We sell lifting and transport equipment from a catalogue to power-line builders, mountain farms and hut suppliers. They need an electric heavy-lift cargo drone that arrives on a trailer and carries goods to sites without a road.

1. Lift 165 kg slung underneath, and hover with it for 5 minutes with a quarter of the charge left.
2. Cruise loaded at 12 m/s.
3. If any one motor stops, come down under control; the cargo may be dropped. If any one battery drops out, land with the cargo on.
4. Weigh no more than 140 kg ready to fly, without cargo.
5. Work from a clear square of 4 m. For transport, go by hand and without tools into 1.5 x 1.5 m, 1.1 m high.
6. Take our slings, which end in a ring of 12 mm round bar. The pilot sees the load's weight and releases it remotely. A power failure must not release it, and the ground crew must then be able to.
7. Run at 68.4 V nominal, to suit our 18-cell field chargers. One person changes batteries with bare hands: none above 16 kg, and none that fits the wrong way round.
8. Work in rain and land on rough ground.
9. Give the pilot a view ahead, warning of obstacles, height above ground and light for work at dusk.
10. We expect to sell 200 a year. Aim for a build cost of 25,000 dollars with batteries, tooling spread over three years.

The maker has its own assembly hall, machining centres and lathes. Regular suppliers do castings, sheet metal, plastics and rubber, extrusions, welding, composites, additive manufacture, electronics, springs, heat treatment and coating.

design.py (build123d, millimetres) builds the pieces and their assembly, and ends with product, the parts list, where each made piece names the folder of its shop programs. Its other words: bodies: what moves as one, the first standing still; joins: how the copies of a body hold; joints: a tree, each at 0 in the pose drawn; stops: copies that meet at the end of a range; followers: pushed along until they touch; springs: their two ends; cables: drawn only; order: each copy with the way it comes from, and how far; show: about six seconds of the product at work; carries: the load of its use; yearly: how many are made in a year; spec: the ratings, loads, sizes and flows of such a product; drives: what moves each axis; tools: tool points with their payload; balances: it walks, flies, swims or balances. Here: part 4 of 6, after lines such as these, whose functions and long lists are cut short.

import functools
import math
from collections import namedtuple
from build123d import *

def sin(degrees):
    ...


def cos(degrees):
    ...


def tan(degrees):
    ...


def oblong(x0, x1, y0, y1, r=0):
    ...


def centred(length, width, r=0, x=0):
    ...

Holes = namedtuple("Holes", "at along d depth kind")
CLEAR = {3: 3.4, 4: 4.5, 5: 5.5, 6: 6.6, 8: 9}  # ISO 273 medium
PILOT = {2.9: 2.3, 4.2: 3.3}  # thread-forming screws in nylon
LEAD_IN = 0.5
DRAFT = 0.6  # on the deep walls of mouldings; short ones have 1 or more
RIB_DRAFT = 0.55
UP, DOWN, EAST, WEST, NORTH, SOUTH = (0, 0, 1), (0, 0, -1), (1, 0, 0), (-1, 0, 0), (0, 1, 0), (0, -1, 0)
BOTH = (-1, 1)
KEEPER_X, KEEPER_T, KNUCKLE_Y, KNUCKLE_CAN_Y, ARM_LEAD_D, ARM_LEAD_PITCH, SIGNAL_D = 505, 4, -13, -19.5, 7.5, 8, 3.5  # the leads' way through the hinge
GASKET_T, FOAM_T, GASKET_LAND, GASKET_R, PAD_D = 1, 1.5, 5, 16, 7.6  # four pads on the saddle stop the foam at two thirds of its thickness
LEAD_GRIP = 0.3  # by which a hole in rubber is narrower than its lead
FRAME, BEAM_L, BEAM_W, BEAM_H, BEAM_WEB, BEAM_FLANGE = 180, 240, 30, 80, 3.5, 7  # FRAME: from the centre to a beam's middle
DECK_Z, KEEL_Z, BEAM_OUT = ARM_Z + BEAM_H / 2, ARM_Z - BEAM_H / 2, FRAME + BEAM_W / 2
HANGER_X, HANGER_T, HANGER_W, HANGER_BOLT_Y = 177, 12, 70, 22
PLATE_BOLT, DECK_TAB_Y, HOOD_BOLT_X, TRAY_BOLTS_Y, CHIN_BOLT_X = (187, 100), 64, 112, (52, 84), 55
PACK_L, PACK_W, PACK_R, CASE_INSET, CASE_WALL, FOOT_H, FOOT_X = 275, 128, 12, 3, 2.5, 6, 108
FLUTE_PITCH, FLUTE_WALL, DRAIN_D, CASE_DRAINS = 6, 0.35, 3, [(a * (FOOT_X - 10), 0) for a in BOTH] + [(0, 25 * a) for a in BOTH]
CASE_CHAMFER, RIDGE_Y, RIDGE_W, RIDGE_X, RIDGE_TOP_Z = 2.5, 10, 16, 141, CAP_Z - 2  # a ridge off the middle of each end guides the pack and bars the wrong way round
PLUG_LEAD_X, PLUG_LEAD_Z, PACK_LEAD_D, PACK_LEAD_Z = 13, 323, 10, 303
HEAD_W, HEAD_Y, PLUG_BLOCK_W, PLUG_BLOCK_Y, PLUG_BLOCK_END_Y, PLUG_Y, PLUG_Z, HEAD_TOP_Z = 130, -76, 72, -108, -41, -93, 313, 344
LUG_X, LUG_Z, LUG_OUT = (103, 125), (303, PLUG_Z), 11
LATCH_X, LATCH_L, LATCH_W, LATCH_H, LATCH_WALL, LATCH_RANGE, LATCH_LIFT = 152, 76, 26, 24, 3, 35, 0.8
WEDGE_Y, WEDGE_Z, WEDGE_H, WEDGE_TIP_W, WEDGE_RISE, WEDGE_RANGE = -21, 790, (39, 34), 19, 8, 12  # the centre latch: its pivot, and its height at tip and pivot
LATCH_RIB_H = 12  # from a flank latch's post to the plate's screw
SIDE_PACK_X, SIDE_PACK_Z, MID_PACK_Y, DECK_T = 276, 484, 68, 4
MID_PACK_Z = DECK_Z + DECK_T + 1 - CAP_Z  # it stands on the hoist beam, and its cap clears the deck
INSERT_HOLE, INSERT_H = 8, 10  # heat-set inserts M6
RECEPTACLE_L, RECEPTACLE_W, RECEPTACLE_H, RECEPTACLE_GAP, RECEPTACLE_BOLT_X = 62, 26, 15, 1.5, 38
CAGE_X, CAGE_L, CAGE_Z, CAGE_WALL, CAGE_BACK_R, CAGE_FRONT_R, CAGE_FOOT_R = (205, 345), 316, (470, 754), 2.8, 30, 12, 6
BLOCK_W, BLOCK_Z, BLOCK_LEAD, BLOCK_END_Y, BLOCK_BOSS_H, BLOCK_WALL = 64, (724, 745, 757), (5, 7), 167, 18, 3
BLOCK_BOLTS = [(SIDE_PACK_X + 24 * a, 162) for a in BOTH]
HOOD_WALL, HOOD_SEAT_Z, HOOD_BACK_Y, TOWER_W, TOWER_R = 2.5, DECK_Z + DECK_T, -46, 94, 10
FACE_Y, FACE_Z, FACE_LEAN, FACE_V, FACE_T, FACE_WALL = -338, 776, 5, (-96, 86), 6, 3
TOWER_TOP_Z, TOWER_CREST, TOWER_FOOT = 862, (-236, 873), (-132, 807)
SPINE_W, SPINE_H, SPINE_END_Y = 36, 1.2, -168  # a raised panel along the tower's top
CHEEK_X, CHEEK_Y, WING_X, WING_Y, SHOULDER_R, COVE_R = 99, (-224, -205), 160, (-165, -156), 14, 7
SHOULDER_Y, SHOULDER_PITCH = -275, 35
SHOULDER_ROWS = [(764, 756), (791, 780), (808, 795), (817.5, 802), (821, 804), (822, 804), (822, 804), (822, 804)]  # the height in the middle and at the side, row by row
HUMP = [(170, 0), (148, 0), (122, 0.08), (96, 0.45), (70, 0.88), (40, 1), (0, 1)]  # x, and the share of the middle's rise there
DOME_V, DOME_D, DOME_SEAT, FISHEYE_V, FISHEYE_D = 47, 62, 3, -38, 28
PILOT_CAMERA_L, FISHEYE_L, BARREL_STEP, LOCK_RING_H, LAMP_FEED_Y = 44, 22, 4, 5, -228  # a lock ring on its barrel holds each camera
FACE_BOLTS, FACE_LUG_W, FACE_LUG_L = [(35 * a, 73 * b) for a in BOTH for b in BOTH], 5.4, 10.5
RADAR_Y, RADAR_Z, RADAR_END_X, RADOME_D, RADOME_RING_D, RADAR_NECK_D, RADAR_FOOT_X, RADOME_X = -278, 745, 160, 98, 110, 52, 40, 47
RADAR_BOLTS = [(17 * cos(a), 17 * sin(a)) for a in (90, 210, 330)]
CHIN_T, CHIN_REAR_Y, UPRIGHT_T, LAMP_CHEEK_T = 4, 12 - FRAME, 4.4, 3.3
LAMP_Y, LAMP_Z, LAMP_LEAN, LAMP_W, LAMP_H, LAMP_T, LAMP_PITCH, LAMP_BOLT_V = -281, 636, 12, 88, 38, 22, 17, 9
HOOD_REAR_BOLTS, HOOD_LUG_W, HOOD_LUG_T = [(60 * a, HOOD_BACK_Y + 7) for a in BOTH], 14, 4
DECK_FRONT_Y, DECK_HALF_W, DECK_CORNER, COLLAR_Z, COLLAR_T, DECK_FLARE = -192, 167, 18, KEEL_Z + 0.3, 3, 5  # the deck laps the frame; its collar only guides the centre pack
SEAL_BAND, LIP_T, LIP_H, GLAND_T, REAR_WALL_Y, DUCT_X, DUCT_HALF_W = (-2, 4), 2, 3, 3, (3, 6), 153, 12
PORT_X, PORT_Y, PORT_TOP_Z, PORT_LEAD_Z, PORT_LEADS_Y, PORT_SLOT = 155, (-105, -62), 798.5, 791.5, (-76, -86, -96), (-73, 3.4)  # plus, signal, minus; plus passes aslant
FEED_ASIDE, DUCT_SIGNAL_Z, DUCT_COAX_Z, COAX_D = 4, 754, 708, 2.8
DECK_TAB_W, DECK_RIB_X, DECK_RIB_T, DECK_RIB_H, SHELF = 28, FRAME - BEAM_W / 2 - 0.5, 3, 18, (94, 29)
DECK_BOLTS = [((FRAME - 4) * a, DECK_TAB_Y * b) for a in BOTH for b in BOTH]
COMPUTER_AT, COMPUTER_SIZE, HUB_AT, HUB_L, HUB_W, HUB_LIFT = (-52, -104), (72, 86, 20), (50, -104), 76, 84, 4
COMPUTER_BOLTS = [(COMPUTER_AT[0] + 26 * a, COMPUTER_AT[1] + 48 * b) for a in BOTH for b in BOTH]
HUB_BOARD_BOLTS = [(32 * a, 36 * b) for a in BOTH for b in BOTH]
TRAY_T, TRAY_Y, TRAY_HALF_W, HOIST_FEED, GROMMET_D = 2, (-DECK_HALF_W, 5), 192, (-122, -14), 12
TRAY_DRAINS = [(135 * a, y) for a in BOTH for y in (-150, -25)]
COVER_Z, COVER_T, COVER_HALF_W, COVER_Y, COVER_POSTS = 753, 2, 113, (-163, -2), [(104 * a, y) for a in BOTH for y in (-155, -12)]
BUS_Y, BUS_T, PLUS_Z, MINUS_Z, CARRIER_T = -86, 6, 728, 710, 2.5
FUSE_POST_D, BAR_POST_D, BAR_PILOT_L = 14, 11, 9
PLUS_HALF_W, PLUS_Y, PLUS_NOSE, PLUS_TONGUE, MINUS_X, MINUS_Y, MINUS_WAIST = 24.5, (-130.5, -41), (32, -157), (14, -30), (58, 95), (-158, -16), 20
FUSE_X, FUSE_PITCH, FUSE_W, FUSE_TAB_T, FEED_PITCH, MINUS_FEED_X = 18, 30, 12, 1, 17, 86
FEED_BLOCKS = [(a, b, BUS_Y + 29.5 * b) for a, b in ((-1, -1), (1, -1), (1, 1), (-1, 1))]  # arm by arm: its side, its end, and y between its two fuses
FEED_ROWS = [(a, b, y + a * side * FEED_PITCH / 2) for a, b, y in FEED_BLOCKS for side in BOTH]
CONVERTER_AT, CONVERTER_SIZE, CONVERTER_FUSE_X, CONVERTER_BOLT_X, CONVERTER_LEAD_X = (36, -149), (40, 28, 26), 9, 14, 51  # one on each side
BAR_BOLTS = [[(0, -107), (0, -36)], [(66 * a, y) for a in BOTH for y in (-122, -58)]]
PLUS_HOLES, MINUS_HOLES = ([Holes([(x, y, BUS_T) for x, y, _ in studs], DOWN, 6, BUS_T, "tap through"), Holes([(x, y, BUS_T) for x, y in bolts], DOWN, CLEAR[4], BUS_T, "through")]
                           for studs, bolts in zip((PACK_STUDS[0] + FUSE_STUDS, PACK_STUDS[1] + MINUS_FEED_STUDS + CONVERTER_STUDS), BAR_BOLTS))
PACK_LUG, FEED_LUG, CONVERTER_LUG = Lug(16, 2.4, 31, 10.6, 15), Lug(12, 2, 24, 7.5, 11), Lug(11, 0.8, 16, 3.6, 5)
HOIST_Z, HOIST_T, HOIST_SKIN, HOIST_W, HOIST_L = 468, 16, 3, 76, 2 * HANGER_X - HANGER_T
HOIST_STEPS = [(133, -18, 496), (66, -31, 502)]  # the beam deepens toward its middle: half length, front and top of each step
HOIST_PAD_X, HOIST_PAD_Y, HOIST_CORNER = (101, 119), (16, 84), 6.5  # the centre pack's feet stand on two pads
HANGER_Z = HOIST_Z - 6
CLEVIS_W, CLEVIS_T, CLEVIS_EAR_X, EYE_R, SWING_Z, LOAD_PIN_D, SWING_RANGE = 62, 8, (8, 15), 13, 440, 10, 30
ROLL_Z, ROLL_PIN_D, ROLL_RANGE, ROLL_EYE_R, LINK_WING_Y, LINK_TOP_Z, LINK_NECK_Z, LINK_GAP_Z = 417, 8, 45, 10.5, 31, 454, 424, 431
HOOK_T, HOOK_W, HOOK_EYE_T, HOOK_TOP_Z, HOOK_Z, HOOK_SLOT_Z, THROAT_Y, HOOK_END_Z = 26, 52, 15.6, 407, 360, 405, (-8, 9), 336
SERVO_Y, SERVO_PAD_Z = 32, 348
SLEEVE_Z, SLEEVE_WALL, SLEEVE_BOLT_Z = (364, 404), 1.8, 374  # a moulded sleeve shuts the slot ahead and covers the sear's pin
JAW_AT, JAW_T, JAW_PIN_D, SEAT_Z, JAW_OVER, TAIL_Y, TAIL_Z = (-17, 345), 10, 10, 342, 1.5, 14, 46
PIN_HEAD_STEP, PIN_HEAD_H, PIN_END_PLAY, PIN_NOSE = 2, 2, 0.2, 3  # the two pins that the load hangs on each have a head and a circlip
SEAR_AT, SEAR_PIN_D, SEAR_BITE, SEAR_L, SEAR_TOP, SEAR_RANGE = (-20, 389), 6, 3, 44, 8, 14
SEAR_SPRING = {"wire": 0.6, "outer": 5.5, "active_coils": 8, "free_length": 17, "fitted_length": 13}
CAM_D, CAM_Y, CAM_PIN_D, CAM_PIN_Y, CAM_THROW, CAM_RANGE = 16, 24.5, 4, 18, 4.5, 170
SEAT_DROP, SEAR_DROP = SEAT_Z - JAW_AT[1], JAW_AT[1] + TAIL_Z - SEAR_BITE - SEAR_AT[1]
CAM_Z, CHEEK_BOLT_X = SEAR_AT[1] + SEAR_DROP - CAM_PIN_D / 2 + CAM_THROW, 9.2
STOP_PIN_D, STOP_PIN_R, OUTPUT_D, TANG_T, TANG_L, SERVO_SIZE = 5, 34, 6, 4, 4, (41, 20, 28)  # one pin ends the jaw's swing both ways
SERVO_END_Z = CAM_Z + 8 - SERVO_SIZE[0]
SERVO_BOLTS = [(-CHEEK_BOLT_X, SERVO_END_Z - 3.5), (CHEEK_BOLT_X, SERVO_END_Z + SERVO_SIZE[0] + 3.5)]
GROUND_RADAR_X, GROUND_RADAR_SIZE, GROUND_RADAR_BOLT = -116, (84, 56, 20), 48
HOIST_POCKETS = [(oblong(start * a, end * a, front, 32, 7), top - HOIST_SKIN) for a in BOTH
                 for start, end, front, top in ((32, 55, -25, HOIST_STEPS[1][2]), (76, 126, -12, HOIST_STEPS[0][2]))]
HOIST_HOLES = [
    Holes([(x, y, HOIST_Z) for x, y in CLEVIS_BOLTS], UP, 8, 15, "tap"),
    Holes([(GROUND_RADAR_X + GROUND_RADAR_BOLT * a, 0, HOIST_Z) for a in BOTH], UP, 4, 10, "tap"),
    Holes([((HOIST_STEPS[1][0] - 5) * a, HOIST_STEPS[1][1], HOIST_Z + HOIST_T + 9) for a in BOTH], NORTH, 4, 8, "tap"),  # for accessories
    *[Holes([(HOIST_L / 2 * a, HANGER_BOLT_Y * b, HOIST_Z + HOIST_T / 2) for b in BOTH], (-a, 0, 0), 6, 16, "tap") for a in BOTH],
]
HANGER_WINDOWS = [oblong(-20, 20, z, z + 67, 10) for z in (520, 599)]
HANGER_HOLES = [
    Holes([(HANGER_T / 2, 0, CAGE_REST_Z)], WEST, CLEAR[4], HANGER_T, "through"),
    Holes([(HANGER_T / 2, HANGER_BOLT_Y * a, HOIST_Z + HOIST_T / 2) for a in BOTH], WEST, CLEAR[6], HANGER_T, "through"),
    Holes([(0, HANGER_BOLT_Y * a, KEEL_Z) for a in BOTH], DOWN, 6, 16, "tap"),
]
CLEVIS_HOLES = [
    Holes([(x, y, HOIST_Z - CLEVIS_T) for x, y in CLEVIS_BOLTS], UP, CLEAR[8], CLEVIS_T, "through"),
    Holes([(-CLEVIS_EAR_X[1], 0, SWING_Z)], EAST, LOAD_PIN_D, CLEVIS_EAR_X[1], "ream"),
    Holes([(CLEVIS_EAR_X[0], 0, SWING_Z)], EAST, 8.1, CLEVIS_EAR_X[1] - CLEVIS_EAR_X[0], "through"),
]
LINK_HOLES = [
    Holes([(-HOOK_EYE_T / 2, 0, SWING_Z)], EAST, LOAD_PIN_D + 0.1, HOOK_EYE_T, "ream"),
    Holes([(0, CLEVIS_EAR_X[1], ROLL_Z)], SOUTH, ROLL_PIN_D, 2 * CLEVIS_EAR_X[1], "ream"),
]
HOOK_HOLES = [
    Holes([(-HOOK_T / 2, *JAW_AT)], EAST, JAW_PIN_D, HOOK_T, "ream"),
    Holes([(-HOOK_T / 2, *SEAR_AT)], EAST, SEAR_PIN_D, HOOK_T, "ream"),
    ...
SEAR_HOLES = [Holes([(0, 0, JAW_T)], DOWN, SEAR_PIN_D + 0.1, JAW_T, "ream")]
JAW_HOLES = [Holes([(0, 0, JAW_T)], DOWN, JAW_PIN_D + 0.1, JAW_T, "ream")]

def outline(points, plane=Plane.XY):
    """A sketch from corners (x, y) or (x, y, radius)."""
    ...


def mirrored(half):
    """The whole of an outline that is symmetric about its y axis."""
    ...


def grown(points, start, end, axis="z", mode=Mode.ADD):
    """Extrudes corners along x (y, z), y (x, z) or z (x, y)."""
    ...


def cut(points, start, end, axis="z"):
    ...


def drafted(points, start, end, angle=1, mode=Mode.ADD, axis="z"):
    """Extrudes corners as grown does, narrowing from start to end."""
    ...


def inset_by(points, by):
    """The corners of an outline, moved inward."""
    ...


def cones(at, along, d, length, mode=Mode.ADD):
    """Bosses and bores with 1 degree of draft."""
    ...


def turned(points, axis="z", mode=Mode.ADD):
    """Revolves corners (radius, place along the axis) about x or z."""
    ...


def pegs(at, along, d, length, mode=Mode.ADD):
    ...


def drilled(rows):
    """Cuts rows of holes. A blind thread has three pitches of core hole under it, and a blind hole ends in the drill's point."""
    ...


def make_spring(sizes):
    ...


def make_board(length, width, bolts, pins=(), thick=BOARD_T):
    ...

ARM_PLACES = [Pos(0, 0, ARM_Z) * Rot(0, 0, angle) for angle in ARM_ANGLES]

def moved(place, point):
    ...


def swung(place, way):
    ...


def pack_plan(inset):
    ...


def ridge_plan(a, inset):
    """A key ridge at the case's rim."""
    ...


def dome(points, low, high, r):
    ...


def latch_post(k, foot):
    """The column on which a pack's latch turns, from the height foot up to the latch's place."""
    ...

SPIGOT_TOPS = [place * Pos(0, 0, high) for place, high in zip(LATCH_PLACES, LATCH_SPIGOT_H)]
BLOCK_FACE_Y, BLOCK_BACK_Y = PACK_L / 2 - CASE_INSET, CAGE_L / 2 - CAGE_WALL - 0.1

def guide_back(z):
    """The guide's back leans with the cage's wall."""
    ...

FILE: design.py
def guide_room():
    """Hollows the right guide from below, round the ridge's slot."""
    (low, knee, top), (across, along), x, wall, sections = BLOCK_Z, BLOCK_LEAD, SIDE_PACK_X + RIDGE_Y, BLOCK_WALL, []
    for z, wide, ramp, t in ((low, 0, 0, wall - 0.4), (knee - 1, 0, 0, wall), (top - wall, across - 1, along - 2, wall + 0.2)):
        (left, right), side = (SIDE_PACK_X + a * (BLOCK_W / 2 - t - (z - low) * tan(1)) for a in BOTH), RIDGE_W / 2 + wide + t
        front, floor, back = BLOCK_FACE_Y + ramp + t, RIDGE_X + ramp + t, guide_back(low) + 1 - t
        sections.append(outline([(left, front), (x - side, front), (x - side, floor), (x + side, floor), (x + side, front), (right, front), (right, back), (left, back)],
                                Plane.XY.offset(z)))
    with BuildPart() as room:
        loft(sections, ruled=True)
    return room.part


def make_right_pack_guide():
    """As at the rear of the right cage. Face and slot lean as the pack's case does."""
    (low, knee, top), (across, along), x, room = BLOCK_Z, BLOCK_LEAD, SIDE_PACK_X + RIDGE_Y, guide_room()
    face, floor, half, lean = BLOCK_FACE_Y, RIDGE_X + 0.5, RIDGE_W / 2 - 0.1, (knee - low) * tan(DRAFT)
    with BuildPart() as guide:
        grown([(face - lean, low), (guide_back(low), low), (BLOCK_BACK_Y, CAGE_Z[1]), (BLOCK_END_Y, CAGE_Z[1]), (BLOCK_END_Y - 0.05, top), (face + along, top), (face, knee)],
              SIDE_PACK_X - BLOCK_W / 2, SIDE_PACK_X + BLOCK_W / 2, "x")
        drafted(oblong(SIDE_PACK_X - BLOCK_W / 2, SIDE_PACK_X + BLOCK_W / 2, face - 5, BLOCK_END_Y + 5), low, top, mode=Mode.INTERSECT)
        loft([outline(oblong(x - w, x + w, face - 1, y), Plane.XY.offset(z))
              for w, y, z in ((half - lean, floor - lean, low), (half, floor, knee), (half + across, floor + along, top))], ruled=True, mode=Mode.SUBTRACT)
        add(room, mode=Mode.SUBTRACT)
        pegs([(*bolt, top) for bolt in BLOCK_BOLTS], DOWN, CLEAR[4], top - CAGE_Z[1], Mode.SUBTRACT)
    return guide.part


def make_left_pack_guide():
    right = make_right_pack_guide()
    with BuildPart() as guide:
        mirror(right, Plane.XZ)
    return guide.part


def make_right_latch_plate():
    """Carries a flank pack's socket and latch."""
    out, post = CAGE_X[0] + 4, latch_post(1, DECK_Z)
    with BuildPart() as plate:
        grown([(FRAME - 12, -48, 4), (BEAM_OUT + 3, -48, 4), (BEAM_OUT + 3, LUG_X[0]), (out, LUG_X[0] + 11), (out, LATCH_X), (BEAM_OUT - 3, LATCH_X),
               (FRAME, PLATE_BOLT[1] + 14), (FRAME, 82), (FRAME + 7, 82), (FRAME + 7, 48), (FRAME - 12, 48, 4)], DECK_Z, DECK_Z + DECK_T)
        grown([(FRAME, 82), (BEAM_OUT + 3, 82), (BEAM_OUT + 3, LUG_X[0]), (BEAM_OUT + 5, LUG_X[0] + 3), (BEAM_OUT + 5, LUG_X[1] + 3), (out, LUG_X[1] + 10), (out, LATCH_X),
               (BEAM_OUT - 3, LATCH_X), (FRAME, PLATE_BOLT[1] + 14)], DECK_Z, DECK_Z + LATCH_RIB_H)
        pegs([(*PLATE_BOLT, DECK_Z + DECK_T)], UP, 10.5, LATCH_RIB_H, Mode.SUBTRACT)
        add(post)
        pegs([SPIGOT_TOPS[1].position], DOWN, CLEAR[6], BEAM_H, Mode.SUBTRACT)
        pegs([(*PLATE_BOLT, DECK_Z)] + [(SIDE_PACK_X + PLUG_Y, RECEPTACLE_BOLT_X * a, DECK_Z) for a in BOTH], UP, CLEAR[5], DECK_T, Mode.SUBTRACT)
    return plate.part


def make_left_latch_plate():
    right = make_right_latch_plate()
    with BuildPart() as plate:
        mirror(right, Plane.YZ)
    return plate.part


FACE = Plane((0, FACE_Y, FACE_Z), x_dir=EAST, z_dir=(0, -cos(FACE_LEAN), -sin(FACE_LEAN)))
LAMP = Plane((0, LAMP_Y, LAMP_Z), x_dir=EAST, z_dir=(0, -cos(LAMP_LEAN), -sin(LAMP_LEAN)))
RADAR = Pos(0, RADAR_Y, RADAR_Z) * Rot(0, -DRAFT, 0)  # square to the tower's side
WING_PLAN = [(CHEEK_X, WING_Y[0], 10), (WING_X, WING_Y[1], 24)]
SHOULDER_PLAN = [(28, SHOULDER_Y + 7, 20), (28, CHEEK_Y[0], 8), (CHEEK_X, CHEEK_Y[1], 18), *WING_PLAN, (WING_X, HOOD_BACK_Y + 10)]
TOWER_AHEAD_Y = FACE_Y - 12
TOWER_TOP = [(TOWER_AHEAD_Y, TOWER_TOP_Z), (*TOWER_CREST, 30), TOWER_FOOT]
HOOD_BOLTS = [(HOOD_BOLT_X * a, -FRAME) for a in BOTH]
HOOD_HOLES, CHIN_FACE_HOLES = ([Holes([tuple(FACE.from_local_coords((x, v, 0))) for x, v in FACE_BOLTS if v * b > 0], tuple(-FACE.z_dir), PILOT[2.9], FACE_LUG_L + 2, "through")]
                               for b in (1, -1))


def tower_solid(wall):
    """It runs on past the face."""
    low, high, half = KEEL_Z - wall, TOWER_CREST[1], TOWER_W / 2 - wall
    side = inset_by([(TOWER_AHEAD_Y, low - wall), *TOWER_TOP, (TOWER_FOOT[0], low - wall)], wall)
    with BuildPart() as tower:
        grown(side, -TOWER_W, TOWER_W, "x")
        grown(mirrored([(half + wall * tan(DRAFT), low), (half - (high - KEEL_Z) * tan(DRAFT), high)]), 2 * FACE_Y, 0, "y", Mode.INTERSECT)
        fillet([edge for edge in tower.edges() if abs(edge.center().X) > half - 3 and min(v.Z for v in edge.vertices()) > DECK_Z], TOWER_R - wall)
    return tower.part

def shoulder_solid(wall):
    """Cheeks, hump and wings."""
    low, out, back, sections = KEEL_Z - wall, HUMP[0][0], HOOD_BACK_Y - wall, []
    for k, (middle, side) in enumerate(SHOULDER_ROWS):
        with BuildSketch(Plane.XZ.offset(-SHOULDER_Y - k * SHOULDER_PITCH - 0.3 * wall)) as section:
            with BuildLine():
                top = Spline(*mirrored([(x, side + (middle - side) * share - wall) for x, share in HUMP]))
                Polyline(top @ 1, (-out, low - 1), (out, low - 1), top @ 0)
            make_face()
        sections.append(section.sketch)
    with BuildPart() as solid:
        loft(sections)
        drafted(inset_by(mirrored(SHOULDER_PLAN), wall - (HOOD_SEAT_Z - low) * tan(DRAFT)), low, TOWER_TOP_Z, DRAFT, Mode.INTERSECT)
        fillet([edge for edge in solid.edges() if min(v.Z for v in edge.vertices()) > RADAR_Z and edge.center().Y < HOOD_BACK_Y], SHOULDER_R - wall)
        cut([(back + (HOOD_SEAT_Z - z) * tan(DRAFT), z) for z in (600, 900)] + [(0, 900), (0, 600)], -out, out, "x")
    return solid.part


def hood_solid(wall):
    """The hood as one solid, or with a wall the room inside."""
    tower, shoulders = tower_solid(wall), shoulder_solid(wall)
    with BuildPart() as solid:
        add(tower)
        add(shoulders)
        fillet([edge for edge in solid.edges(Select.NEW) if edge.center().Z > KEEL_Z + 1], COVE_R + wall)
    return solid.part


def tower_top(lift):
    """The line of the tower's top, lifted; it runs out at both ends."""
    (crest_y, crest_z), (foot_y, foot_z) = TOWER_CREST, TOWER_FOOT
    end_z = crest_z + (foot_z - crest_z) * (SPINE_END_Y - crest_y) / (foot_y - crest_y)
    return [(FACE_Y, TOWER_TOP_Z + 1 + min(lift, 0)), (crest_y, crest_z + lift, 30), (SPINE_END_Y, end_z - 0.3 + min(lift, 0))]


def face_lug(x, v):
    """The plan of a block that takes a face screw; it runs on past the face."""
    return oblong(x - FACE_LUG_W / 2, x + FACE_LUG_W / 2, FACE.from_local_coords((x, v, 3)).Y, FACE.from_local_coords((x, v, -FACE_LUG_L)).Y, 1)


def hood_lugs():
    half, back = HOOD_LUG_W / 2, HOOD_BACK_Y - HOOD_WALL / 2
    return ([oblong(math.copysign(CHEEK_X - HOOD_WALL / 2, x), x + math.copysign(half, x), y - half, y + half, 1) for x, y in HOOD_BOLTS]
            + [oblong(x - half, x + half, back, y + half, 1) for x, y in HOOD_REAR_BOLTS])


def frame_room():
    """What the hood leaves to the frame and the deck."""
    with BuildPart() as room:
        drafted(oblong(-2 * WING_X, 2 * WING_X, -BEAM_OUT - 2.5, 0), KEEL_Z - 1, HOOD_SEAT_Z)
    return room.part


def hood_moulding():
    """Open below, and ahead, where the face plate shuts it."""
    outside, room, within, frame, neck = hood_solid(0), hood_solid(HOOD_WALL), tower_solid(1), frame_room(), RADAR_NECK_D / 2 + 1
    with BuildPart() as lugs:
        for x, v in FACE_BOLTS[1::2]:
            drafted(face_lug(x, v), TOWER_CREST[1], FACE_Z + v - 4, RIB_DRAFT)
        add(within, mode=Mode.INTERSECT)
    with BuildPart() as hood:
        add(outside)
        add(room, mode=Mode.SUBTRACT)
        add(lugs.part)
        grown([*tower_top(SPINE_H), *tower_top(-SPINE_H)[::-1]], -SPINE_W / 2, SPINE_W / 2, "x")
        extrude(outline(centred(2 * TOWER_W, 4 * TOWER_W), FACE), 30, mode=Mode.SUBTRACT)
        add(frame, mode=Mode.SUBTRACT)
        cut([(RADAR_Y - neck - 2, KEEL_Z - 1), (RADAR_Y + neck + 2, KEEL_Z - 1), (RADAR_Y + neck, RADAR_Z + neck, neck), (RADAR_Y - neck, RADAR_Z + neck, neck)], 20, TOWER_W, "x")
        for a in BOTH:
            drafted(oblong(a * (PORT_X - 2), a * DECK_HALF_W, PORT_Y[0] - 0.3, PORT_Y[1] + 0.3), HOOD_SEAT_Z, PORT_TOP_Z, mode=Mode.SUBTRACT)
        for plan in hood_lugs():
            drafted(plan, HOOD_SEAT_Z, HOOD_SEAT_Z + HOOD_LUG_T)
        for spots, d in ((HOOD_BOLTS, CLEAR[5]), (HOOD_REAR_BOLTS, CLEAR[4])):
            pegs([(x, y, HOOD_SEAT_Z) for x, y in spots], UP, d, HOOD_LUG_T, Mode.SUBTRACT)
    return hood.part


def make_hood():
    moulding = hood_moulding()
    with BuildPart() as hood:
        add(moulding)
        drilled(HOOD_HOLES)
    return hood.part


def seal_plan(play=0):
    """A band under the hood's rim, open toward the nose."""
    front = DECK_FRONT_Y + LIP_T - play

    def rim(inset):
        (x, _, _), *rest, _ = inset_by(mirrored([(CHEEK_X, front), *WING_PLAN, (WING_X, HOOD_BACK_Y)]), inset)
        return [(x, front), *rest, (-x, front)]

    return rim(SEAL_BAND[0] - play) + rim(SEAL_BAND[1] + play)[::-1]


def make_hood_gasket():
    """Drawn free."""
    with BuildPart() as gasket:
        grown(seal_plan(), 0, FOAM_T)
    return gasket.part


def gland(plan, slots):
    """A rubber plate that grips leads: each (x, y, diameter, length of its slot)."""
    with BuildPart() as plate:
        with BuildSketch():
            add(outline(plan))
            for x, y, d, length in slots:
                with Locations((x, y)):
                    if length:
                        SlotCenterToCenter(length, d - LEAD_GRIP, mode=Mode.SUBTRACT)
                    else:
                        Circle((d - LEAD_GRIP) / 2, mode=Mode.SUBTRACT)
        extrude(amount=GLAND_T)
    return plate.part


def make_hood_gland():
    """Drawn flat: x is the aircraft's y."""
    (plus, slot), (_, signal, minus) = PORT_SLOT, PORT_LEADS_Y
    return gland(oblong(*PORT_Y, HOOD_SEAT_Z, PORT_TOP_Z),
                 [(plus, PORT_LEAD_Z, PACK_LEAD_D, slot), (signal, PORT_LEAD_Z, SIGNAL_D, 0), (minus, PORT_LEAD_Z, PACK_LEAD_D, 0)])


def make_duct_gland():
    """Drawn flat, for a rear arm's leads."""
    return gland(oblong(DUCT_X - DUCT_HALF_W - 4, DUCT_X + DUCT_HALF_W, KEEL_Z, DECK_Z - DECK_RIB_H),
                 [(DUCT_X, z + BUS_T + FEED_LUG.barrel_d / 2, ARM_LEAD_D, 2 * FEED_ASIDE) for z in (PLUS_Z + FUSE_TAB_T, MINUS_Z)]
                 + [(DUCT_X, DUCT_SIGNAL_Z, SIGNAL_D, 0), (DUCT_X, DUCT_COAX_Z, COAX_D, 0)])


FACE_PLAN = mirrored([(TOWER_W / 2, FACE_V[0], 18), (TOWER_W / 2 - (FACE_V[1] - FACE_V[0]) * tan(DRAFT), FACE_V[1], TOWER_R)])
CAMERAS = [(DOME_V, DOME_D, FACE_T + DOME_SEAT), (FISHEYE_V, FISHEYE_D, FACE_T)]  # place on the face, diameter, and height of the seat


def face_room():
    room = dome(inset_by(FACE_PLAN, HOOD_WALL), 0, FACE_T - FACE_WALL, 0.8)
    with BuildPart() as solid:
        add(room)
        cones([(0, DOME_V, 0)], UP, DOME_D + 2, FACE_T + DOME_SEAT - FACE_WALL)
    return solid.part


def make_face_plate():
    outside, room, seat = dome(FACE_PLAN, 0, FACE_T, 3), face_room(), FACE_T - FACE_WALL
    with BuildPart() as face:
        add(outside)
        cones([(0, DOME_V, FACE_T)], UP, DOME_D + 8, DOME_SEAT)
        add(room, mode=Mode.SUBTRACT)
        cones([(x, v, seat) for x, v in FACE_BOLTS], DOWN, 10, seat)
        for v, d, high in CAMERAS:
            pegs([(0, v, 0)], UP, d - 2 * BARREL_STEP + 0.4, high, Mode.SUBTRACT)
        pegs([(x, v, 0) for x, v in FACE_BOLTS], UP, 3.2, FACE_T, Mode.SUBTRACT)
        cones([(x, v, FACE_T) for x, v in FACE_BOLTS], DOWN, 6.6, FACE_WALL, Mode.SUBTRACT)
    return face.part


def camera(d, rise, length):
    with BuildPart() as unit:
        with BuildSketch(Plane.XZ):
            with BuildLine():
                Polyline((0, rise), (0, -length), (d / 2 - BARREL_STEP, -length), (d / 2 - BARREL_STEP, 0), (d / 2, 0), (d / 2, 2))
                TangentArc((0, rise), (d / 2, 2), tangent=(1, 0))
            make_face()
        revolve(axis=Axis.Z)
    return unit.part


def make_pilot_camera():
    return camera(DOME_D, 20, PILOT_CAMERA_L)


def make_fisheye_camera():
    return camera(FISHEYE_D, 9, FISHEYE_L)


def make_lock_ring(d):
    with BuildPart() as lock:
        turned(oblong(d / 2 - BARREL_STEP, d / 2, -LOCK_RING_H, 0))
        with PolarLocations(d / 2, 4):
            Box(3, 4, 3 * LOCK_RING_H, mode=Mode.SUBTRACT)
    return lock.part


CHIN_Z, UPRIGHT_X = KEEL_Z - CHIN_T, RADAR_FOOT_X + (RADAR_Z - KEEL_Z) * tan(DRAFT)
LAMP_BOLTS = [LAMP.from_local_coords((0, LAMP_BOLT_V * b, -LAMP_T / 2)) for b in BOTH]
LAMP_CHEEK_X = LAMP_W / 2 - (CHIN_Z - LAMP_Z - LAMP_H / 2) * tan(RIB_DRAFT)
LAMP_CHEEK = [(-298, CHIN_Z), (-283, 650, 20), (-275, 619, 5), (-256, 623, 6), (-244, 672, 20), (-172, CHIN_Z - 4), (-171, CHIN_Z)]
CHIN_HOLES = CHIN_FACE_HOLES + [
    Holes([tuple(moved(RADAR, (RADAR_FOOT_X, *at))) for at in spots], tuple(swung(RADAR, WEST)), d, UPRIGHT_T, "through") for spots, d in ((RADAR_BOLTS, CLEAR[4]), ([(0, 0)], 12))
] + [Holes([(a * TOWER_W / 2, p.Y, p.Z) for p in LAMP_BOLTS], (-a, 0, 0), CLEAR[4], LAMP_CHEEK_T + 1, "through") for a in BOTH]


def chin_lugs():
    with BuildPart() as lugs:
        for x, v in FACE_BOLTS[::2]:
            drafted(face_lug(x, v), KEEL_Z, FACE_Z + v + 5)
    return lugs.part


def chin_moulding():
    half, lugs = TOWER_W / 2, chin_lugs()
    with BuildPart() as upright:  # carries the radar
        drafted(oblong(UPRIGHT_X - UPRIGHT_T, UPRIGHT_X, RADAR_Y - 40, RADAR_Y + 40), KEEL_Z, RADAR_Z + 30, DRAFT)
        grown([(RADAR_Y - 34, KEEL_Z), (RADAR_Y + 34, KEEL_Z), (RADAR_Y + 29, RADAR_Z + 27, 22), (RADAR_Y - 29, RADAR_Z + 27, 22)], 0, half, "x", Mode.INTERSECT)
    with BuildPart() as gussets:
        for a in BOTH:
            drafted(oblong(0, half, RADAR_Y + 27 * a - 1.5, RADAR_Y + 27 * a + 1.5), KEEL_Z, RADAR_Z, RIB_DRAFT)
        grown([(UPRIGHT_X - 30, KEEL_Z), (UPRIGHT_X - 2, KEEL_Z), (UPRIGHT_X - 2, RADAR_Z - 6)], FACE_Y, 0, "y", Mode.INTERSECT)
    with BuildPart() as cheeks:
        for a in BOTH:
            drafted(oblong(a * LAMP_CHEEK_X, a * (LAMP_CHEEK_X + LAMP_CHEEK_T), FACE_Y, 0), CHIN_Z, LAMP_Z - LAMP_H, RIB_DRAFT)
        grown(LAMP_CHEEK, -TOWER_W, TOWER_W, "x", Mode.INTERSECT)
    with BuildPart() as chin:
        drafted(mirrored([(half + 0.2, FACE_Y), (half + 0.2, CHEEK_Y[0] + 4, 2), (CHEEK_X + 1, CHEEK_Y[1] - 1, 17), (CHEEK_X + 1, CHIN_REAR_Y, 3)]), KEEL_Z, CHIN_Z)
        add([upright.part, gussets.part, cheeks.part, lugs])
        extrude(outline(centred(2 * TOWER_W, 4 * TOWER_W), FACE), 30, mode=Mode.SUBTRACT)
        cones([(0, LAMP_FEED_Y, CHIN_Z)], UP, 9, CHIN_T, Mode.SUBTRACT)
        pegs([(CHIN_BOLT_X * k, -FRAME, CHIN_Z) for k in (-1, 0, 1)], UP, CLEAR[5], CHIN_T, Mode.SUBTRACT)
    return chin.part


def make_chin():
    moulding = chin_moulding()
    with BuildPart() as chin:
        add(moulding)
        drilled(CHIN_HOLES)
    return chin.part


def make_radar():
    """Drawn about its own axis, x as in the aircraft."""
    band = RADOME_D / 2 - HOOD_WALL - 0.3
    with BuildPart() as radar:
        turned([(0, RADAR_FOOT_X), (RADAR_NECK_D / 2, RADAR_FOOT_X), (RADAR_NECK_D / 2, RADOME_X + 1), (band, RADOME_X + 1), (band, RADOME_X + 30),
                (RADOME_D / 2 - 8, RADOME_X + 30), (RADOME_D / 2 - 8, RADAR_END_X - 8), (0, RADAR_END_X - 8)], "x")
        pegs([(RADAR_FOOT_X, *at) for at in RADAR_BOLTS], EAST, 4, 12, Mode.SUBTRACT)
    return radar.part


def radome_solid(wall):
    r, rim = RADOME_D / 2 - wall, RADOME_RING_D / 2 - wall
    with BuildPart() as solid:
        turned([(0, RADOME_X), (rim, RADOME_X), (rim - 0.1, RADOME_X + 2 - wall / 2), (r, RADOME_X + 11 - wall / 3, 12 + wall), (r - 1.1, RADAR_END_X - wall, 5 - wall),
                (0, RADAR_END_X - wall)], "x")
    return solid.part


def make_radome():
    outside, room = radome_solid(0), radome_solid(HOOD_WALL)
    with BuildPart() as radome:
        add(outside)
        add(room, mode=Mode.SUBTRACT)
    return radome.part


def make_floodlight():
    with BuildPart() as lamp:
        grown(oblong(-LAMP_W / 2, LAMP_W / 2, -LAMP_H / 2, LAMP_H / 2, 4), -LAMP_T, 0)
        for a in BOTH:
            pegs([(a * LAMP_W / 2, LAMP_BOLT_V * b, -LAMP_T / 2) for b in BOTH], (-a, 0, 0), 4, 10, Mode.SUBTRACT)
    return lamp.part


def make_floodlight_lens():
    with BuildPart() as lens:
        with BuildSketch():
            with GridLocations(LAMP_PITCH, LAMP_PITCH, 5, 2):
                Circle(6.5)
        extrude(amount=2.5)
        with BuildSketch():
            with GridLocations(0, LAMP_PITCH, 1, 2):
                Rectangle(4 * LAMP_PITCH, 1)
            Rectangle(1, LAMP_PITCH)
        extrude(amount=0.8)
    return lens.part


def bay_plans(inset):
    """The room of the centre pack's case and its two ridges, in the aircraft."""
    return [[(x, y + MID_PACK_Y, r and 0.7 - inset) for x, y, r in plan] for plan in (pack_plan(CASE_INSET + inset), *[ridge_plan(a, inset) for a in BOTH])]


def deck_openings(lip):
    """A window on each side and a slot in the middle: the leads' ways down to the bars."""
    windows = [[(a * x, y, r + lip) for x, y, r in ((96 - lip, -134 - lip, 6), (140 + lip / 2, -134 - lip, 6), (151 + lip, -124 - lip / 2, 6), (151 + lip, lip - 69, 3),
                                                    (96 - lip, lip - 69, 6))] for a in BOTH]
    return [*windows, oblong(-10 - lip, 8 + lip, -150 - lip, lip - 62, 6 + lip)]


DECK_TAB_END = DECK_TAB_Y + DECK_TAB_W / 2
DECK_PLAN = mirrored([
    (HOOD_BOLT_X + 8, DECK_FRONT_Y, 3), (HOOD_BOLT_X + 8, -DECK_HALF_W, 3), (DECK_HALF_W - DECK_CORNER, -DECK_HALF_W), (DECK_HALF_W, DECK_CORNER - DECK_HALF_W),
    *[(x, b * y, r) for b in BOTH for x, y, r in [(DECK_HALF_W, DECK_TAB_END - DECK_TAB_W, 0), (FRAME + 6, DECK_TAB_END - DECK_TAB_W, 3), (FRAME + 6, DECK_TAB_END, 3),
                                                 (DECK_HALF_W, DECK_TAB_END, 0)][::b]],
    (DECK_HALF_W - DECK_CORNER, MID_PACK_Y + PACK_W / 2 + 7, 10),
])
SHELF_Z, SHELF_Y = MID_PACK_Z + PLUG_Z - RECEPTACLE_H, MID_PACK_Y + PLUG_Y


def bay_solid(wall):
    """The way of the centre pack through the deck, with its lead-in; with a wall, the collar round it."""
    top = DECK_Z + DECK_T - 0.3 * wall
    with BuildPart() as solid:
        for plan, mouth in zip(bay_plans(-0.3 - wall), bay_plans(-0.3 - wall - DECK_FLARE)):
            drafted(plan, top, COLLAR_Z, DRAFT)
            drafted(mouth, top, top - (DECK_FLARE + 0.5) / tan(30), 30)
    return solid.part


def shelf_solid(wall):
    """Carries the centre pack's socket."""
    (length, width), low = SHELF, DECK_Z
    with BuildPart() as solid:
        drafted(oblong(wall - length / 2, length / 2 - wall, SHELF_Y + wall - width / 2, SHELF_Y + width / 2 - wall, 4.5 - wall), low, SHELF_Z - wall)
    return solid.part


def post_core():
    """Hollows the centre latch's post from below."""
    with BuildPart() as core:
        cones([(LATCH_X, WEDGE_Y, DECK_Z)], UP, LATCH_W - 2 * COLLAR_T, WEDGE_Z - COLLAR_T - DECK_Z)
        cones([(LATCH_X, WEDGE_Y, DECK_Z)], UP, INSERT_HOLE + 2, SPIGOT_TOPS[2].position.Z - INSERT_H - DECK_Z)
    return core.part


def make_deck():
    top, low, bosses = DECK_Z + DECK_T, DECK_Z - DECK_RIB_H, HOOD_REAR_BOLTS + COMPUTER_BOLTS
    solids, rooms = [bay_solid(COLLAR_T), shelf_solid(0), latch_post(2, top)], [bay_solid(0), shelf_solid(COLLAR_T), post_core()]
    posts, shelf_bolts = [(HUB_AT[0] + x, HUB_AT[1] + y) for x, y in HUB_BOARD_BOLTS], [(RECEPTACLE_BOLT_X * a, SHELF_Y, SHELF_Z) for a in BOTH]
    with BuildPart() as deck:
        drafted(DECK_PLAN, DECK_Z, top)
        cut(seal_plan(0.3), top - GASKET_T, top)
        for plan in [*deck_openings(LIP_T), oblong(-95, 95, DECK_FRONT_Y + 0.2, DECK_FRONT_Y + LIP_T)]:
            drafted(plan, top, top + LIP_H)
        for a in BOTH:
            drafted(oblong(a * (DECK_RIB_X - DECK_RIB_T), a * DECK_RIB_X, -DECK_TAB_END, DECK_TAB_END - 1), DECK_Z, low, DRAFT)
            for x, z in ((DECK_RIB_X - 1, low), (DUCT_X - DUCT_HALF_W, COLLAR_Z)):  # with the collar, the bay's rear wall
                drafted(oblong(a * (PACK_L / 2 - 4), a * x, *REAR_WALL_Y), DECK_Z, z, DRAFT)
        for y in (WEDGE_Y + b * (LATCH_W + DECK_RIB_T) / 2 for b in BOTH):
            drafted(oblong(LATCH_X - 50, DECK_RIB_X - 1, y - DECK_RIB_T / 2, y + DECK_RIB_T / 2), DECK_Z, low + 4, DRAFT)
        add(solids)
        add(rooms, mode=Mode.SUBTRACT)
        cones([SPIGOT_TOPS[2].position], DOWN, INSERT_HOLE, INSERT_H + 3, Mode.SUBTRACT)
        cones([(x, y, z - 1) for x, y, z in shelf_bolts], DOWN, 8.6, 13)
        pegs(shelf_bolts, DOWN, PILOT[4.2], 14, Mode.SUBTRACT)
        cut(oblong(-26, 26, SHELF_Y - 9, SHELF_Y + 9, 4), SHELF_Z - COLLAR_T, SHELF_Z)
        cones([(x, y, DECK_Z) for x, y in bosses], DOWN, 9, 8)
        pegs([(x, y, top) for x, y in bosses], DOWN, PILOT[4.2], 12, Mode.SUBTRACT)
        cones([(x, y, top) for x, y in posts], UP, 7, HUB_LIFT)
        pegs([(x, y, top + HUB_LIFT) for x, y in posts], DOWN, PILOT[2.9], HUB_LIFT + DECK_T, Mode.SUBTRACT)
        for plan in deck_openings(0):
            drafted(plan, top + LIP_H, DECK_Z, mode=Mode.SUBTRACT)
        pegs([(x, y, top) for x, y in DECK_BOLTS + HOOD_BOLTS], DOWN, CLEAR[5], DECK_T, Mode.SUBTRACT)
    return deck.part


def make_flight_controller():
    length, width, height = COMPUTER_SIZE
    with BuildPart() as unit:
        grown(oblong(-length / 2, length / 2, -width / 2, width / 2, 5), 0, height)
        grown(oblong(-length / 2 + 4, length / 2 - 4, -width / 2 - 11, width / 2 + 11, 5), 0, 3)
        with BuildSketch(Plane.XY.offset(height)):
            with GridLocations(7, 0, 8, 1):
                Rectangle(4, width)
        extrude(amount=-4, mode=Mode.SUBTRACT)
        pegs([(x - COMPUTER_AT[0], y - COMPUTER_AT[1], 0) for x, y in COMPUTER_BOLTS], UP, CLEAR[4], 3, Mode.SUBTRACT)
    return unit.part


def make_hub_board():
    return make_board(HUB_L, HUB_W, HUB_BOARD_BOLTS)


# The tray shuts the bay from below, as far as the deck's rear wall, and keeps fingers off the bus bars.
TRAY_FLAT = mirrored([(148, TRAY_Y[0], 4), (TRAY_HALF_W, -123, 4), (TRAY_HALF_W, -HANGER_W / 2 - 3, 4), (FRAME - 12, -HANGER_W / 2 - 3, 3), (FRAME - 12, TRAY_Y[1], 4)])
BUS_POSTS = [(a * (FUSE_X + FUSE_PITCH), y) for a, _, y in FEED_BLOCKS]
FUSE_POSTS = [(a * (FUSE_X + FUSE_PITCH), y) for a, _, y in FEED_ROWS]
CONVERTER_BOLTS = [(a * CONVERTER_AT[0] + b * CONVERTER_BOLT_X, CONVERTER_AT[1]) for a in BOTH for b in BOTH]
TRAY_HOLES = ([(FRAME * a, -y, CLEAR[5]) for y in TRAY_BOLTS_Y for a in BOTH] + [(x, y, CLEAR[4]) for x, y in BUS_POSTS + CONVERTER_BOLTS + COVER_POSTS]
              + [(x, y, DRAIN_D) for x, y in TRAY_DRAINS] + [(*HOIST_FEED, GROMMET_D)])


def make_tray():
    with BuildPart() as tray:
        grown(TRAY_FLAT, KEEL_Z - TRAY_T, KEEL_Z)
        for x, y, d in TRAY_HOLES:
            pegs([(x, y, KEEL_Z)], DOWN, d, TRAY_T, Mode.SUBTRACT)
    return tray.part


def make_grommet():
    with BuildPart() as grommet:
        turned(oblong(GROMMET_D / 2 - 2, GROMMET_D / 2 + 1.5, -TRAY_T - 1.5, 1.5, 0.7))
        turned(oblong(GROMMET_D / 2, GROMMET_D, -TRAY_T, 0), mode=Mode.SUBTRACT)
    return grommet.part


def make_bus_bar():
    """The plus bar."""
    (front, rear), (nose, end), (tongue, tip) = PLUS_Y, PLUS_NOSE, PLUS_TONGUE
    with BuildPart() as bar:
        grown(mirrored([(nose / 2, end, 4), (nose / 2, front, 3), (PLUS_HALF_W, front, 4), (PLUS_HALF_W, rear, 4), (tongue / 2, rear, 3), (tongue / 2, tip, 4)]), 0, BUS_T)
        drilled(PLUS_HOLES)
    return bar.part


def make_minus_bar():
    (inner, outer), (front, rear) = MINUS_X, MINUS_Y
    with BuildPart() as bar:
        grown(mirrored([(inner, BUS_Y - MINUS_WAIST / 2, 3), (inner, front, 4), (outer, front, 4), (outer, rear, 4), (inner, rear, 4), (inner, BUS_Y + MINUS_WAIST / 2, 3)]),
              0, BUS_T)
        drilled(MINUS_HOLES)
    return bar.part


def make_cable_lug(lug):
    half, neck = lug.w / 2, lug.reach - lug.barrel_l + 1
    with BuildPart() as terminal:
        grown([(-half, -half, half), (half, -half), (neck, -0.28 * lug.barrel_d), (neck, 0.28 * lug.barrel_d), (half, half), (-half, half, half)], 0, lug.t)
        pegs([(lug.reach, 0, lug.barrel_d / 2 + 0.1)], WEST, lug.barrel_d, lug.barrel_l)
        pegs([(0, 0, 0)], UP, 6.4, lug.t, Mode.SUBTRACT)
    return terminal.part


def make_fuse():
    with BuildPart() as fuse:
        grown(centred(FUSE_PITCH + 11, FUSE_W, 3, FUSE_PITCH / 2), 0, FUSE_TAB_T)
        grown(centred(15.6, FUSE_W + 0.4, 1, FUSE_PITCH / 2), -3, 4.5)
        pegs([(x, 0, 0) for x in (0, FUSE_PITCH)], UP, 6.4, FUSE_TAB_T, Mode.SUBTRACT)
    return fuse.part


def make_heat_set_insert():
    with BuildPart() as insert:
        cones([(0, 0, 0)], DOWN, INSERT_HOLE, INSERT_H)
        pegs([(0, 0, 0)], DOWN, 6, INSERT_H, Mode.SUBTRACT)
    return insert.part


def carrier_rooms():
    """Hollow the tall posts from below, and form the holes for the tray's screws."""
    top = PLUS_Z + BUS_T
    with BuildPart() as rooms:
        cones([(x, y, KEEL_Z) for x, y in FUSE_POSTS], UP, INSERT_HOLE, top - INSERT_H - 0.5 - CARRIER_T - KEEL_Z)
        cones([(x, y, KEEL_Z) for x, y in BAR_BOLTS[0]], UP, BAR_POST_D - 2 * CARRIER_T - 1, PLUS_Z - BAR_PILOT_L - CARRIER_T - KEEL_Z)
        cones([(x, y, KEEL_Z) for x, y in BUS_POSTS], UP, PILOT[4.2] + 0.2, 14)
    return rooms.part


def make_bus_carrier():
    """Stands on the tray: posts for the two bars, and four ribbed pairs of posts for the fuses' outer ends."""
    top, floor, rooms = PLUS_Z + BUS_T, KEEL_Z + CARRIER_T, carrier_rooms()
    with BuildPart() as carrier:
        drafted(oblong(-MINUS_X[1], MINUS_X[1], CONVERTER_AT[1] + CONVERTER_SIZE[1] / 2 + 2, MINUS_Y[1], 6), KEEL_Z, floor)
        cones([(x, y, floor) for x, y in FUSE_POSTS], UP, FUSE_POST_D, top - floor)
        cones([(x, y, floor) for x, y in BUS_POSTS], UP, 8, 14)
        for x, y in BUS_POSTS:
            drafted(oblong(x - 1.5, x + 1.5, y - FEED_PITCH / 2, y + FEED_PITCH / 2), floor, top, DRAFT)
        cones([(x, y, top) for x, y in FUSE_POSTS], DOWN, INSERT_HOLE, INSERT_H + 0.5, Mode.SUBTRACT)
        for bolts, z in zip(BAR_BOLTS, (PLUS_Z, MINUS_Z)):
            cones([(x, y, floor) for x, y in bolts], UP, BAR_POST_D, z - floor)
            cones([(x, y, z) for x, y in bolts], DOWN, PILOT[4.2] + 0.15, BAR_PILOT_L, Mode.SUBTRACT)
        add(rooms, mode=Mode.SUBTRACT)
    return carrier.part


def make_bus_cover():
    """Notched for the converters' leads, the flank packs' plus leads and the centre pack's."""
    (front, rear), plus = COVER_Y, PORT_LEADS_Y[0] - 2
    with BuildPart() as cover:
        grown(oblong(-COVER_HALF_W, COVER_HALF_W, front, rear, 4), 0, COVER_T)
        for a in BOTH:
            cut(oblong(a * (CONVERTER_LEAD_X - 2.5), a * (CONVERTER_LEAD_X + 2.5), front - 5, CONVERTER_AT[1] + 2.5, 2), 0, COVER_T)
            cut(oblong(a * (MINUS_X[1] + 3), a * (COVER_HALF_W + 5), plus - 7, plus + 7, 4), 0, COVER_T)
        cut(oblong(-PLUG_LEAD_X - 7, PLUG_LEAD_X + 2, -39, rear + 5, 4), 0, COVER_T)
        pegs([(x, y, 0) for x, y in COVER_POSTS], UP, CLEAR[4], COVER_T, Mode.SUBTRACT)
    return cover.part


COVER_POST_L = COVER_Z - KEEL_Z


def make_cover_post():
    with BuildPart() as post:
        with BuildSketch():
            RegularPolygon(3.5, 6, major_radius=False)
        extrude(amount=COVER_POST_L)
        pegs([(0, 0, 0), (0, 0, COVER_POST_L - 10)], UP, 4, 10, Mode.SUBTRACT)
    return post.part


CONVERTER_INLET = (CONVERTER_FUSE_X + FUSE_PITCH - CONVERTER_AT[0], 0, PLUS_Z + BUS_T - KEEL_Z)

def make_converter():
    length, width, height = CONVERTER_SIZE
    with BuildPart() as unit:
        grown(centred(length, width, 3), 0, height)
        pegs([CONVERTER_INLET], DOWN, 12, CONVERTER_INLET[2] - height)
        pegs([CONVERTER_INLET], DOWN, 6, 12, Mode.SUBTRACT)
        pegs([(a * CONVERTER_BOLT_X, 0, 0) for a in BOTH], UP, 4, 10, Mode.SUBTRACT)
    return unit.part


def make_hanger():
    with BuildPart() as hanger:
        grown(oblong(-HANGER_W / 2, HANGER_W / 2, HANGER_Z, KEEL_Z, 3), -HANGER_T / 2, HANGER_T / 2, "x")
        for window in HANGER_WINDOWS:
            cut(window, -HANGER_T, HANGER_T, "x")
        drilled(HANGER_HOLES)
    return hanger.part


HOIST_PLAN = centred(HOIST_L, HOIST_W, 2)
HOIST_PADS = [oblong(a * HOIST_PAD_X[0], a * HOIST_PAD_X[1], *HOIST_PAD_Y, 5) for a in BOTH]


def hoist_tiers():
    """The plans of the two steps; the lower one reaches back under the pads."""
    (wide, front, _), (narrow, nose, _), back, (inner, outer), end = *HOIST_STEPS, HOIST_W / 2, HOIST_PAD_X, HOIST_PAD_Y[1]
    return [mirrored([(narrow, nose, 5), (narrow, front, HOIST_CORNER), (wide, front, 5), (wide, back), (outer, back, HOIST_CORNER), (outer, end, 5), (inner, end, 5),
                      (inner, back, HOIST_CORNER)]), mirrored([(narrow, nose, 5), (narrow, back)])]


def make_hoist_beam():
    with BuildPart() as beam:
        grown(HOIST_PLAN, HOIST_Z, HOIST_Z + HOIST_T)
        for plan, (*_, top) in zip(hoist_tiers(), HOIST_STEPS):
            grown(plan, HOIST_Z + HOIST_T, top)
        for plan in HOIST_PADS:
            grown(plan, HOIST_STEPS[0][2], MID_PACK_Z)
        for plan, top in HOIST_POCKETS:
            cut(plan, HOIST_Z, top)
        drilled(HOIST_HOLES)
    return beam.part


CLEVIS_EAR = [(-EYE_R, HOIST_Z), (-EYE_R, SWING_Z - EYE_R, EYE_R), (EYE_R, SWING_Z - EYE_R, EYE_R), (EYE_R, HOIST_Z)]


def make_clevis():
    foot = HOIST_Z - CLEVIS_T
    with BuildPart() as clevis:
        grown(oblong(-CLEVIS_W / 2, CLEVIS_W / 2, -CLEVIS_W / 2, CLEVIS_W / 2, 8), foot, HOIST_Z)
        for a in BOTH:
            grown(CLEVIS_EAR, a * CLEVIS_EAR_X[0], a * CLEVIS_EAR_X[1], "x")
        drilled(CLEVIS_HOLES)
    return clevis.part


def make_load_pin():
    """Its nut clamps one ear against its shoulder, so that it can't turn and doesn't pinch the link."""
    (inside, ear), r = CLEVIS_EAR_X, LOAD_PIN_D / 2 - 0.02
    with BuildPart() as pin:
        turned([(0, -ear - 14), (9, -ear - 14), (9, -ear - 0.3), (r, -ear - 0.3), (r, inside), (4, inside), (4, ear + 11), (0, ear + 11)], "x")
    return pin.part


def make_headed_pin(d, grip, clip):
    """Drawn as a screw is; the grip ends at the circlip's groove."""
    r, head, tip, (groove, thick, *_) = d / 2 - 0.015, d / 2 + PIN_HEAD_STEP, -grip - PIN_NOSE, clip
    with BuildPart() as pin:
        turned([(0, tip), (r - LEAD_IN, tip), (r, tip + LEAD_IN), (r, 0), (head, 0), (head, PIN_HEAD_H - LEAD_IN), (head - LEAD_IN, PIN_HEAD_H), (0, PIN_HEAD_H)])
        turned(oblong(groove / 2, d, -grip - thick - 0.1, -grip), mode=Mode.SUBTRACT)
    return pin.part


def shoulder(y, reach, angle):
    """Height of a face that lies flat on a stop, reach away, once it has swung through this angle."""
    return (reach - y * sin(angle)) / cos(angle)


SWING_STOP, ROLL_STOP = HOIST_Z - CLEVIS_T - SWING_Z, ROLL_Z - HOOK_TOP_Z
LINK_PRONG_Y, LINK_WING_Z = CLEVIS_EAR_X, SWING_Z + shoulder(LINK_WING_Y, SWING_STOP, SWING_RANGE)
LINK_OUTLINE = mirrored([
    ((SWING_STOP - (LINK_TOP_Z - SWING_Z) * cos(SWING_RANGE)) / sin(SWING_RANGE), LINK_TOP_Z), (LINK_WING_Y, LINK_WING_Z, 1), (LINK_WING_Y - 3, LINK_WING_Z - 7, 3),
    (LINK_PRONG_Y[1], LINK_GAP_Z, 6), (LINK_PRONG_Y[1], HOOK_TOP_Z), (LINK_PRONG_Y[0], HOOK_TOP_Z), (LINK_PRONG_Y[0], LINK_GAP_Z, 3.2),
])
LINK_NECK = oblong(-HOOK_W, HOOK_W, LINK_NECK_Z, HOIST_Z)
LINK_NOSE = mirrored([(HOOK_T, HOIST_Z), (HOOK_T, ROLL_Z - shoulder(HOOK_T, ROLL_STOP, ROLL_RANGE)), (0, ROLL_Z - shoulder(0, ROLL_STOP, ROLL_RANGE), ROLL_STOP + 0.5)])


def make_cross_link():
    with BuildPart() as link:
        grown(LINK_OUTLINE, -HOOK_T / 2, HOOK_T / 2, "x")
        grown(LINK_NOSE, -HOOK_W, HOOK_W, "y", Mode.INTERSECT)
        for a in BOTH:
            cut(LINK_NECK, a * HOOK_EYE_T / 2, a * HOOK_T, "x")
        drilled(LINK_HOLES)
    return link.part


HOOK_OUTLINE = [
    (SERVO_Y, SERVO_PAD_Z, 4), (SERVO_Y, HOOK_TOP_Z, 1),
    *mirrored([(HOOK_EYE_T / 2, HOOK_TOP_Z, 6.5), (HOOK_EYE_T / 2, ROLL_Z + ROLL_EYE_R)]), (-HOOK_W / 2, HOOK_TOP_Z, 4),
    (-HOOK_W / 2, HOOK_END_Z, 8), (THROAT_Y[0], HOOK_END_Z, 8), (THROAT_Y[0], HOOK_Z, 6.5), (THROAT_Y[1], HOOK_Z, 6.5),
    (THROAT_Y[1], HOOK_END_Z + 2, 6), (SERVO_Y - 8, HOOK_END_Z + 2, 6),  # the jaw shuts the throat
]
HOOK_NECK = oblong(-HOOK_T, HOOK_T, HOOK_TOP_Z, HOIST_Z)
HOOK_EYE = mirrored([(HOOK_T / 2, HOOK_END_Z), (HOOK_T / 2, HOOK_TOP_Z), (7.8, ROLL_Z + ROLL_EYE_R, 10)])
SLOT_W = JAW_T + 0.6
HOOK_SLOT = oblong(-SLOT_W / 2, SLOT_W / 2, HOOK_END_Z - SLOT_W, HOOK_SLOT_Z, 3.1)


def make_hook_body():
    with BuildPart() as body:
        grown(HOOK_OUTLINE, -HOOK_T / 2, HOOK_T / 2, "x")
        grown(HOOK_EYE, -HOOK_W, HOOK_W, "y", Mode.INTERSECT)
        for a in BOTH:
            cut(HOOK_NECK, a * HOOK_EYE_T / 2, a * HOOK_W, "y")
        cut(HOOK_SLOT, -HOOK_W, HOOK_W, "y")
        drilled(HOOK_HOLES)
    return body.part


def make_jaw():
    """Drawn flat: x is the aircraft's y, the origin its pivot."""
    throat, nose = THROAT_Y[0] - JAW_AT[0], STOP_PIN_R + 6
    with BuildPart() as jaw:
        grown([
            (TAIL_Y, TAIL_Z, 0.3), (TAIL_Y - 6, TAIL_Z, 1.5), (-9.5, 4, 12), (-9.5, SEAT_DROP - 12, 11), (24, SEAT_DROP - 12, 20), (nose, SEAT_DROP - 6, 2),
            (nose, SEAT_DROP, 1), (throat, SEAT_DROP, 5), (throat, 12, 12), (TAIL_Y, 22, 12),
        ], 0, JAW_T)
        drilled(JAW_HOLES)
    return jaw.part


def make_sear():
    """Drawn flat like the jaw. The tail pulls on the notch a little above the pivot, and so holds it down."""
    face, roof, r = JAW_AT[0] + TAIL_Y + 0.05 - SEAR_AT[0], SEAR_DROP + SEAR_BITE + 1.6, 1.6
    with BuildPart() as sear:
        grown([
            (-5.5, -5.5, 5.5), (5.5, -5.5, 4), (face - 10, roof, r), (face, roof, r), (face, SEAR_DROP), (SEAR_L, SEAR_DROP, 1.5), (SEAR_L, SEAR_DROP + 3.5, 1.5),
            (SEAR_L - 5, SEAR_DROP + 3.5, 10), (face + 7, SEAR_TOP, 5), (-5.5, SEAR_TOP, 7),
        ], 0, JAW_T)
        drilled(SEAR_HOLES)
    return sear.part


def make_sear_spring():
    return make_spring(SEAR_SPRING)


CAM_L, CAM_PIN_L = SERVO_Y - 0.1 - CAM_Y, CAM_Y - CAM_PIN_Y
CAM_PROFILE = [(0, 0), (CAM_D / 2 - 0.05, 0), (CAM_D / 2 - 0.05, -CAM_L), (0, -CAM_L)]
TANG_SLOT = centred(TANG_T + 0.04, 2 * CAM_D)  # takes the flats of the servo's shaft
CAM_PLACE = Plane((0, CAM_Y, CAM_Z), x_dir=EAST, z_dir=SOUTH).location


def make_release_cam():
    """A crank: z runs ahead along its axis, and y up."""
    with BuildPart() as cam:
        turned(CAM_PROFILE)
        pegs([(0, -CAM_THROW, 0)], UP, CAM_PIN_D, CAM_PIN_L)
        cut(TANG_SLOT, -CAM_L, TANG_L + 0.2 - CAM_L)
    return cam.part


def make_servo_case():
    length, width, height = SERVO_SIZE
    with BuildPart() as case:
        grown(oblong(-width / 2, width / 2, SERVO_END_Z, SERVO_END_Z + length, 3), SERVO_Y, SERVO_Y + height, "y")
        grown(oblong(-HOOK_T / 2, HOOK_T / 2, SERVO_BOLTS[0][1] - 4, SERVO_BOLTS[1][1] + 4, 3), SERVO_Y, SERVO_Y + 3, "y")
        pegs([(x, SERVO_Y, z) for x, z in SERVO_BOLTS], NORTH, CLEAR[3], 3, Mode.SUBTRACT)
        pegs([(0, SERVO_Y, CAM_Z)], NORTH, OUTPUT_D + 0.1, 8, Mode.SUBTRACT)
    return case.part


def make_servo_output():
    """Drawn as the crank is."""
    face = CAM_Y - SERVO_Y
    with BuildPart() as output:
        pegs([(0, 0, face - 7.9)], UP, OUTPUT_D, 7.9 + TANG_L)
        for a in BOTH:
            cut(oblong(a * TANG_T / 2, a * OUTPUT_D, -OUTPUT_D, OUTPUT_D), face, 0)
    return output.part


def sleeve_solid():
    half = HOOK_T / 2 + 0.8 + SLEEVE_WALL
    with BuildPart() as solid:
        drafted(oblong(-half, half, *SLEEVE_Z), SERVO_Y - 1, -HOOK_W / 2 - SLEEVE_WALL, DRAFT, axis="y")
        fillet(solid.edges().group_by(Axis.Y)[0].filter_by(Axis.Z), SLEEVE_WALL)
    return solid.part


def make_hook_sleeve():
    outside, half = sleeve_solid(), HOOK_T / 2 + 0.8
    with BuildPart() as sleeve:
        add(outside)
        drafted(oblong(-half, half, HOOK_END_Z, ROLL_Z), SERVO_Y - 1, -HOOK_W / 2, DRAFT, Mode.SUBTRACT, "y")
        pegs([(CHEEK_BOLT_X * a, -HOOK_W / 2, SLEEVE_BOLT_Z) for a in BOTH], SOUTH, CLEAR[3], SLEEVE_WALL, Mode.SUBTRACT)
    return sleeve.part


def make_ground_radar():
    length, width, height = GROUND_RADAR_SIZE
    with BuildPart() as unit:
        grown(oblong(-length / 2, length / 2, -width / 2, width / 2, 6), -height, 0)
        fillet(unit.edges().group_by(Axis.Z)[0], 3)
        cones([(a * length / 4, 0, -height) for a in BOTH], DOWN, 18, 8)
        grown(oblong(-GROUND_RADAR_BOLT - 5, GROUND_RADAR_BOLT + 5, -7, 7, 4), -4, 0)
        pegs([(GROUND_RADAR_BOLT * a, 0, 0) for a in BOTH], DOWN, CLEAR[4], 4, Mode.SUBTRACT)
    return unit.part


# Places. Motors, controllers and rotors are counted upper, lower, arm by arm.
FLIPS = (0, 180)
HALVES = [arm * Rot(flip, 0, 0) for arm in ARM_PLACES for flip in FLIPS]
HANDS = (-1, 1, 1, -1, -1, 1, 1, -1)  # 1 turns anticlockwise seen from above
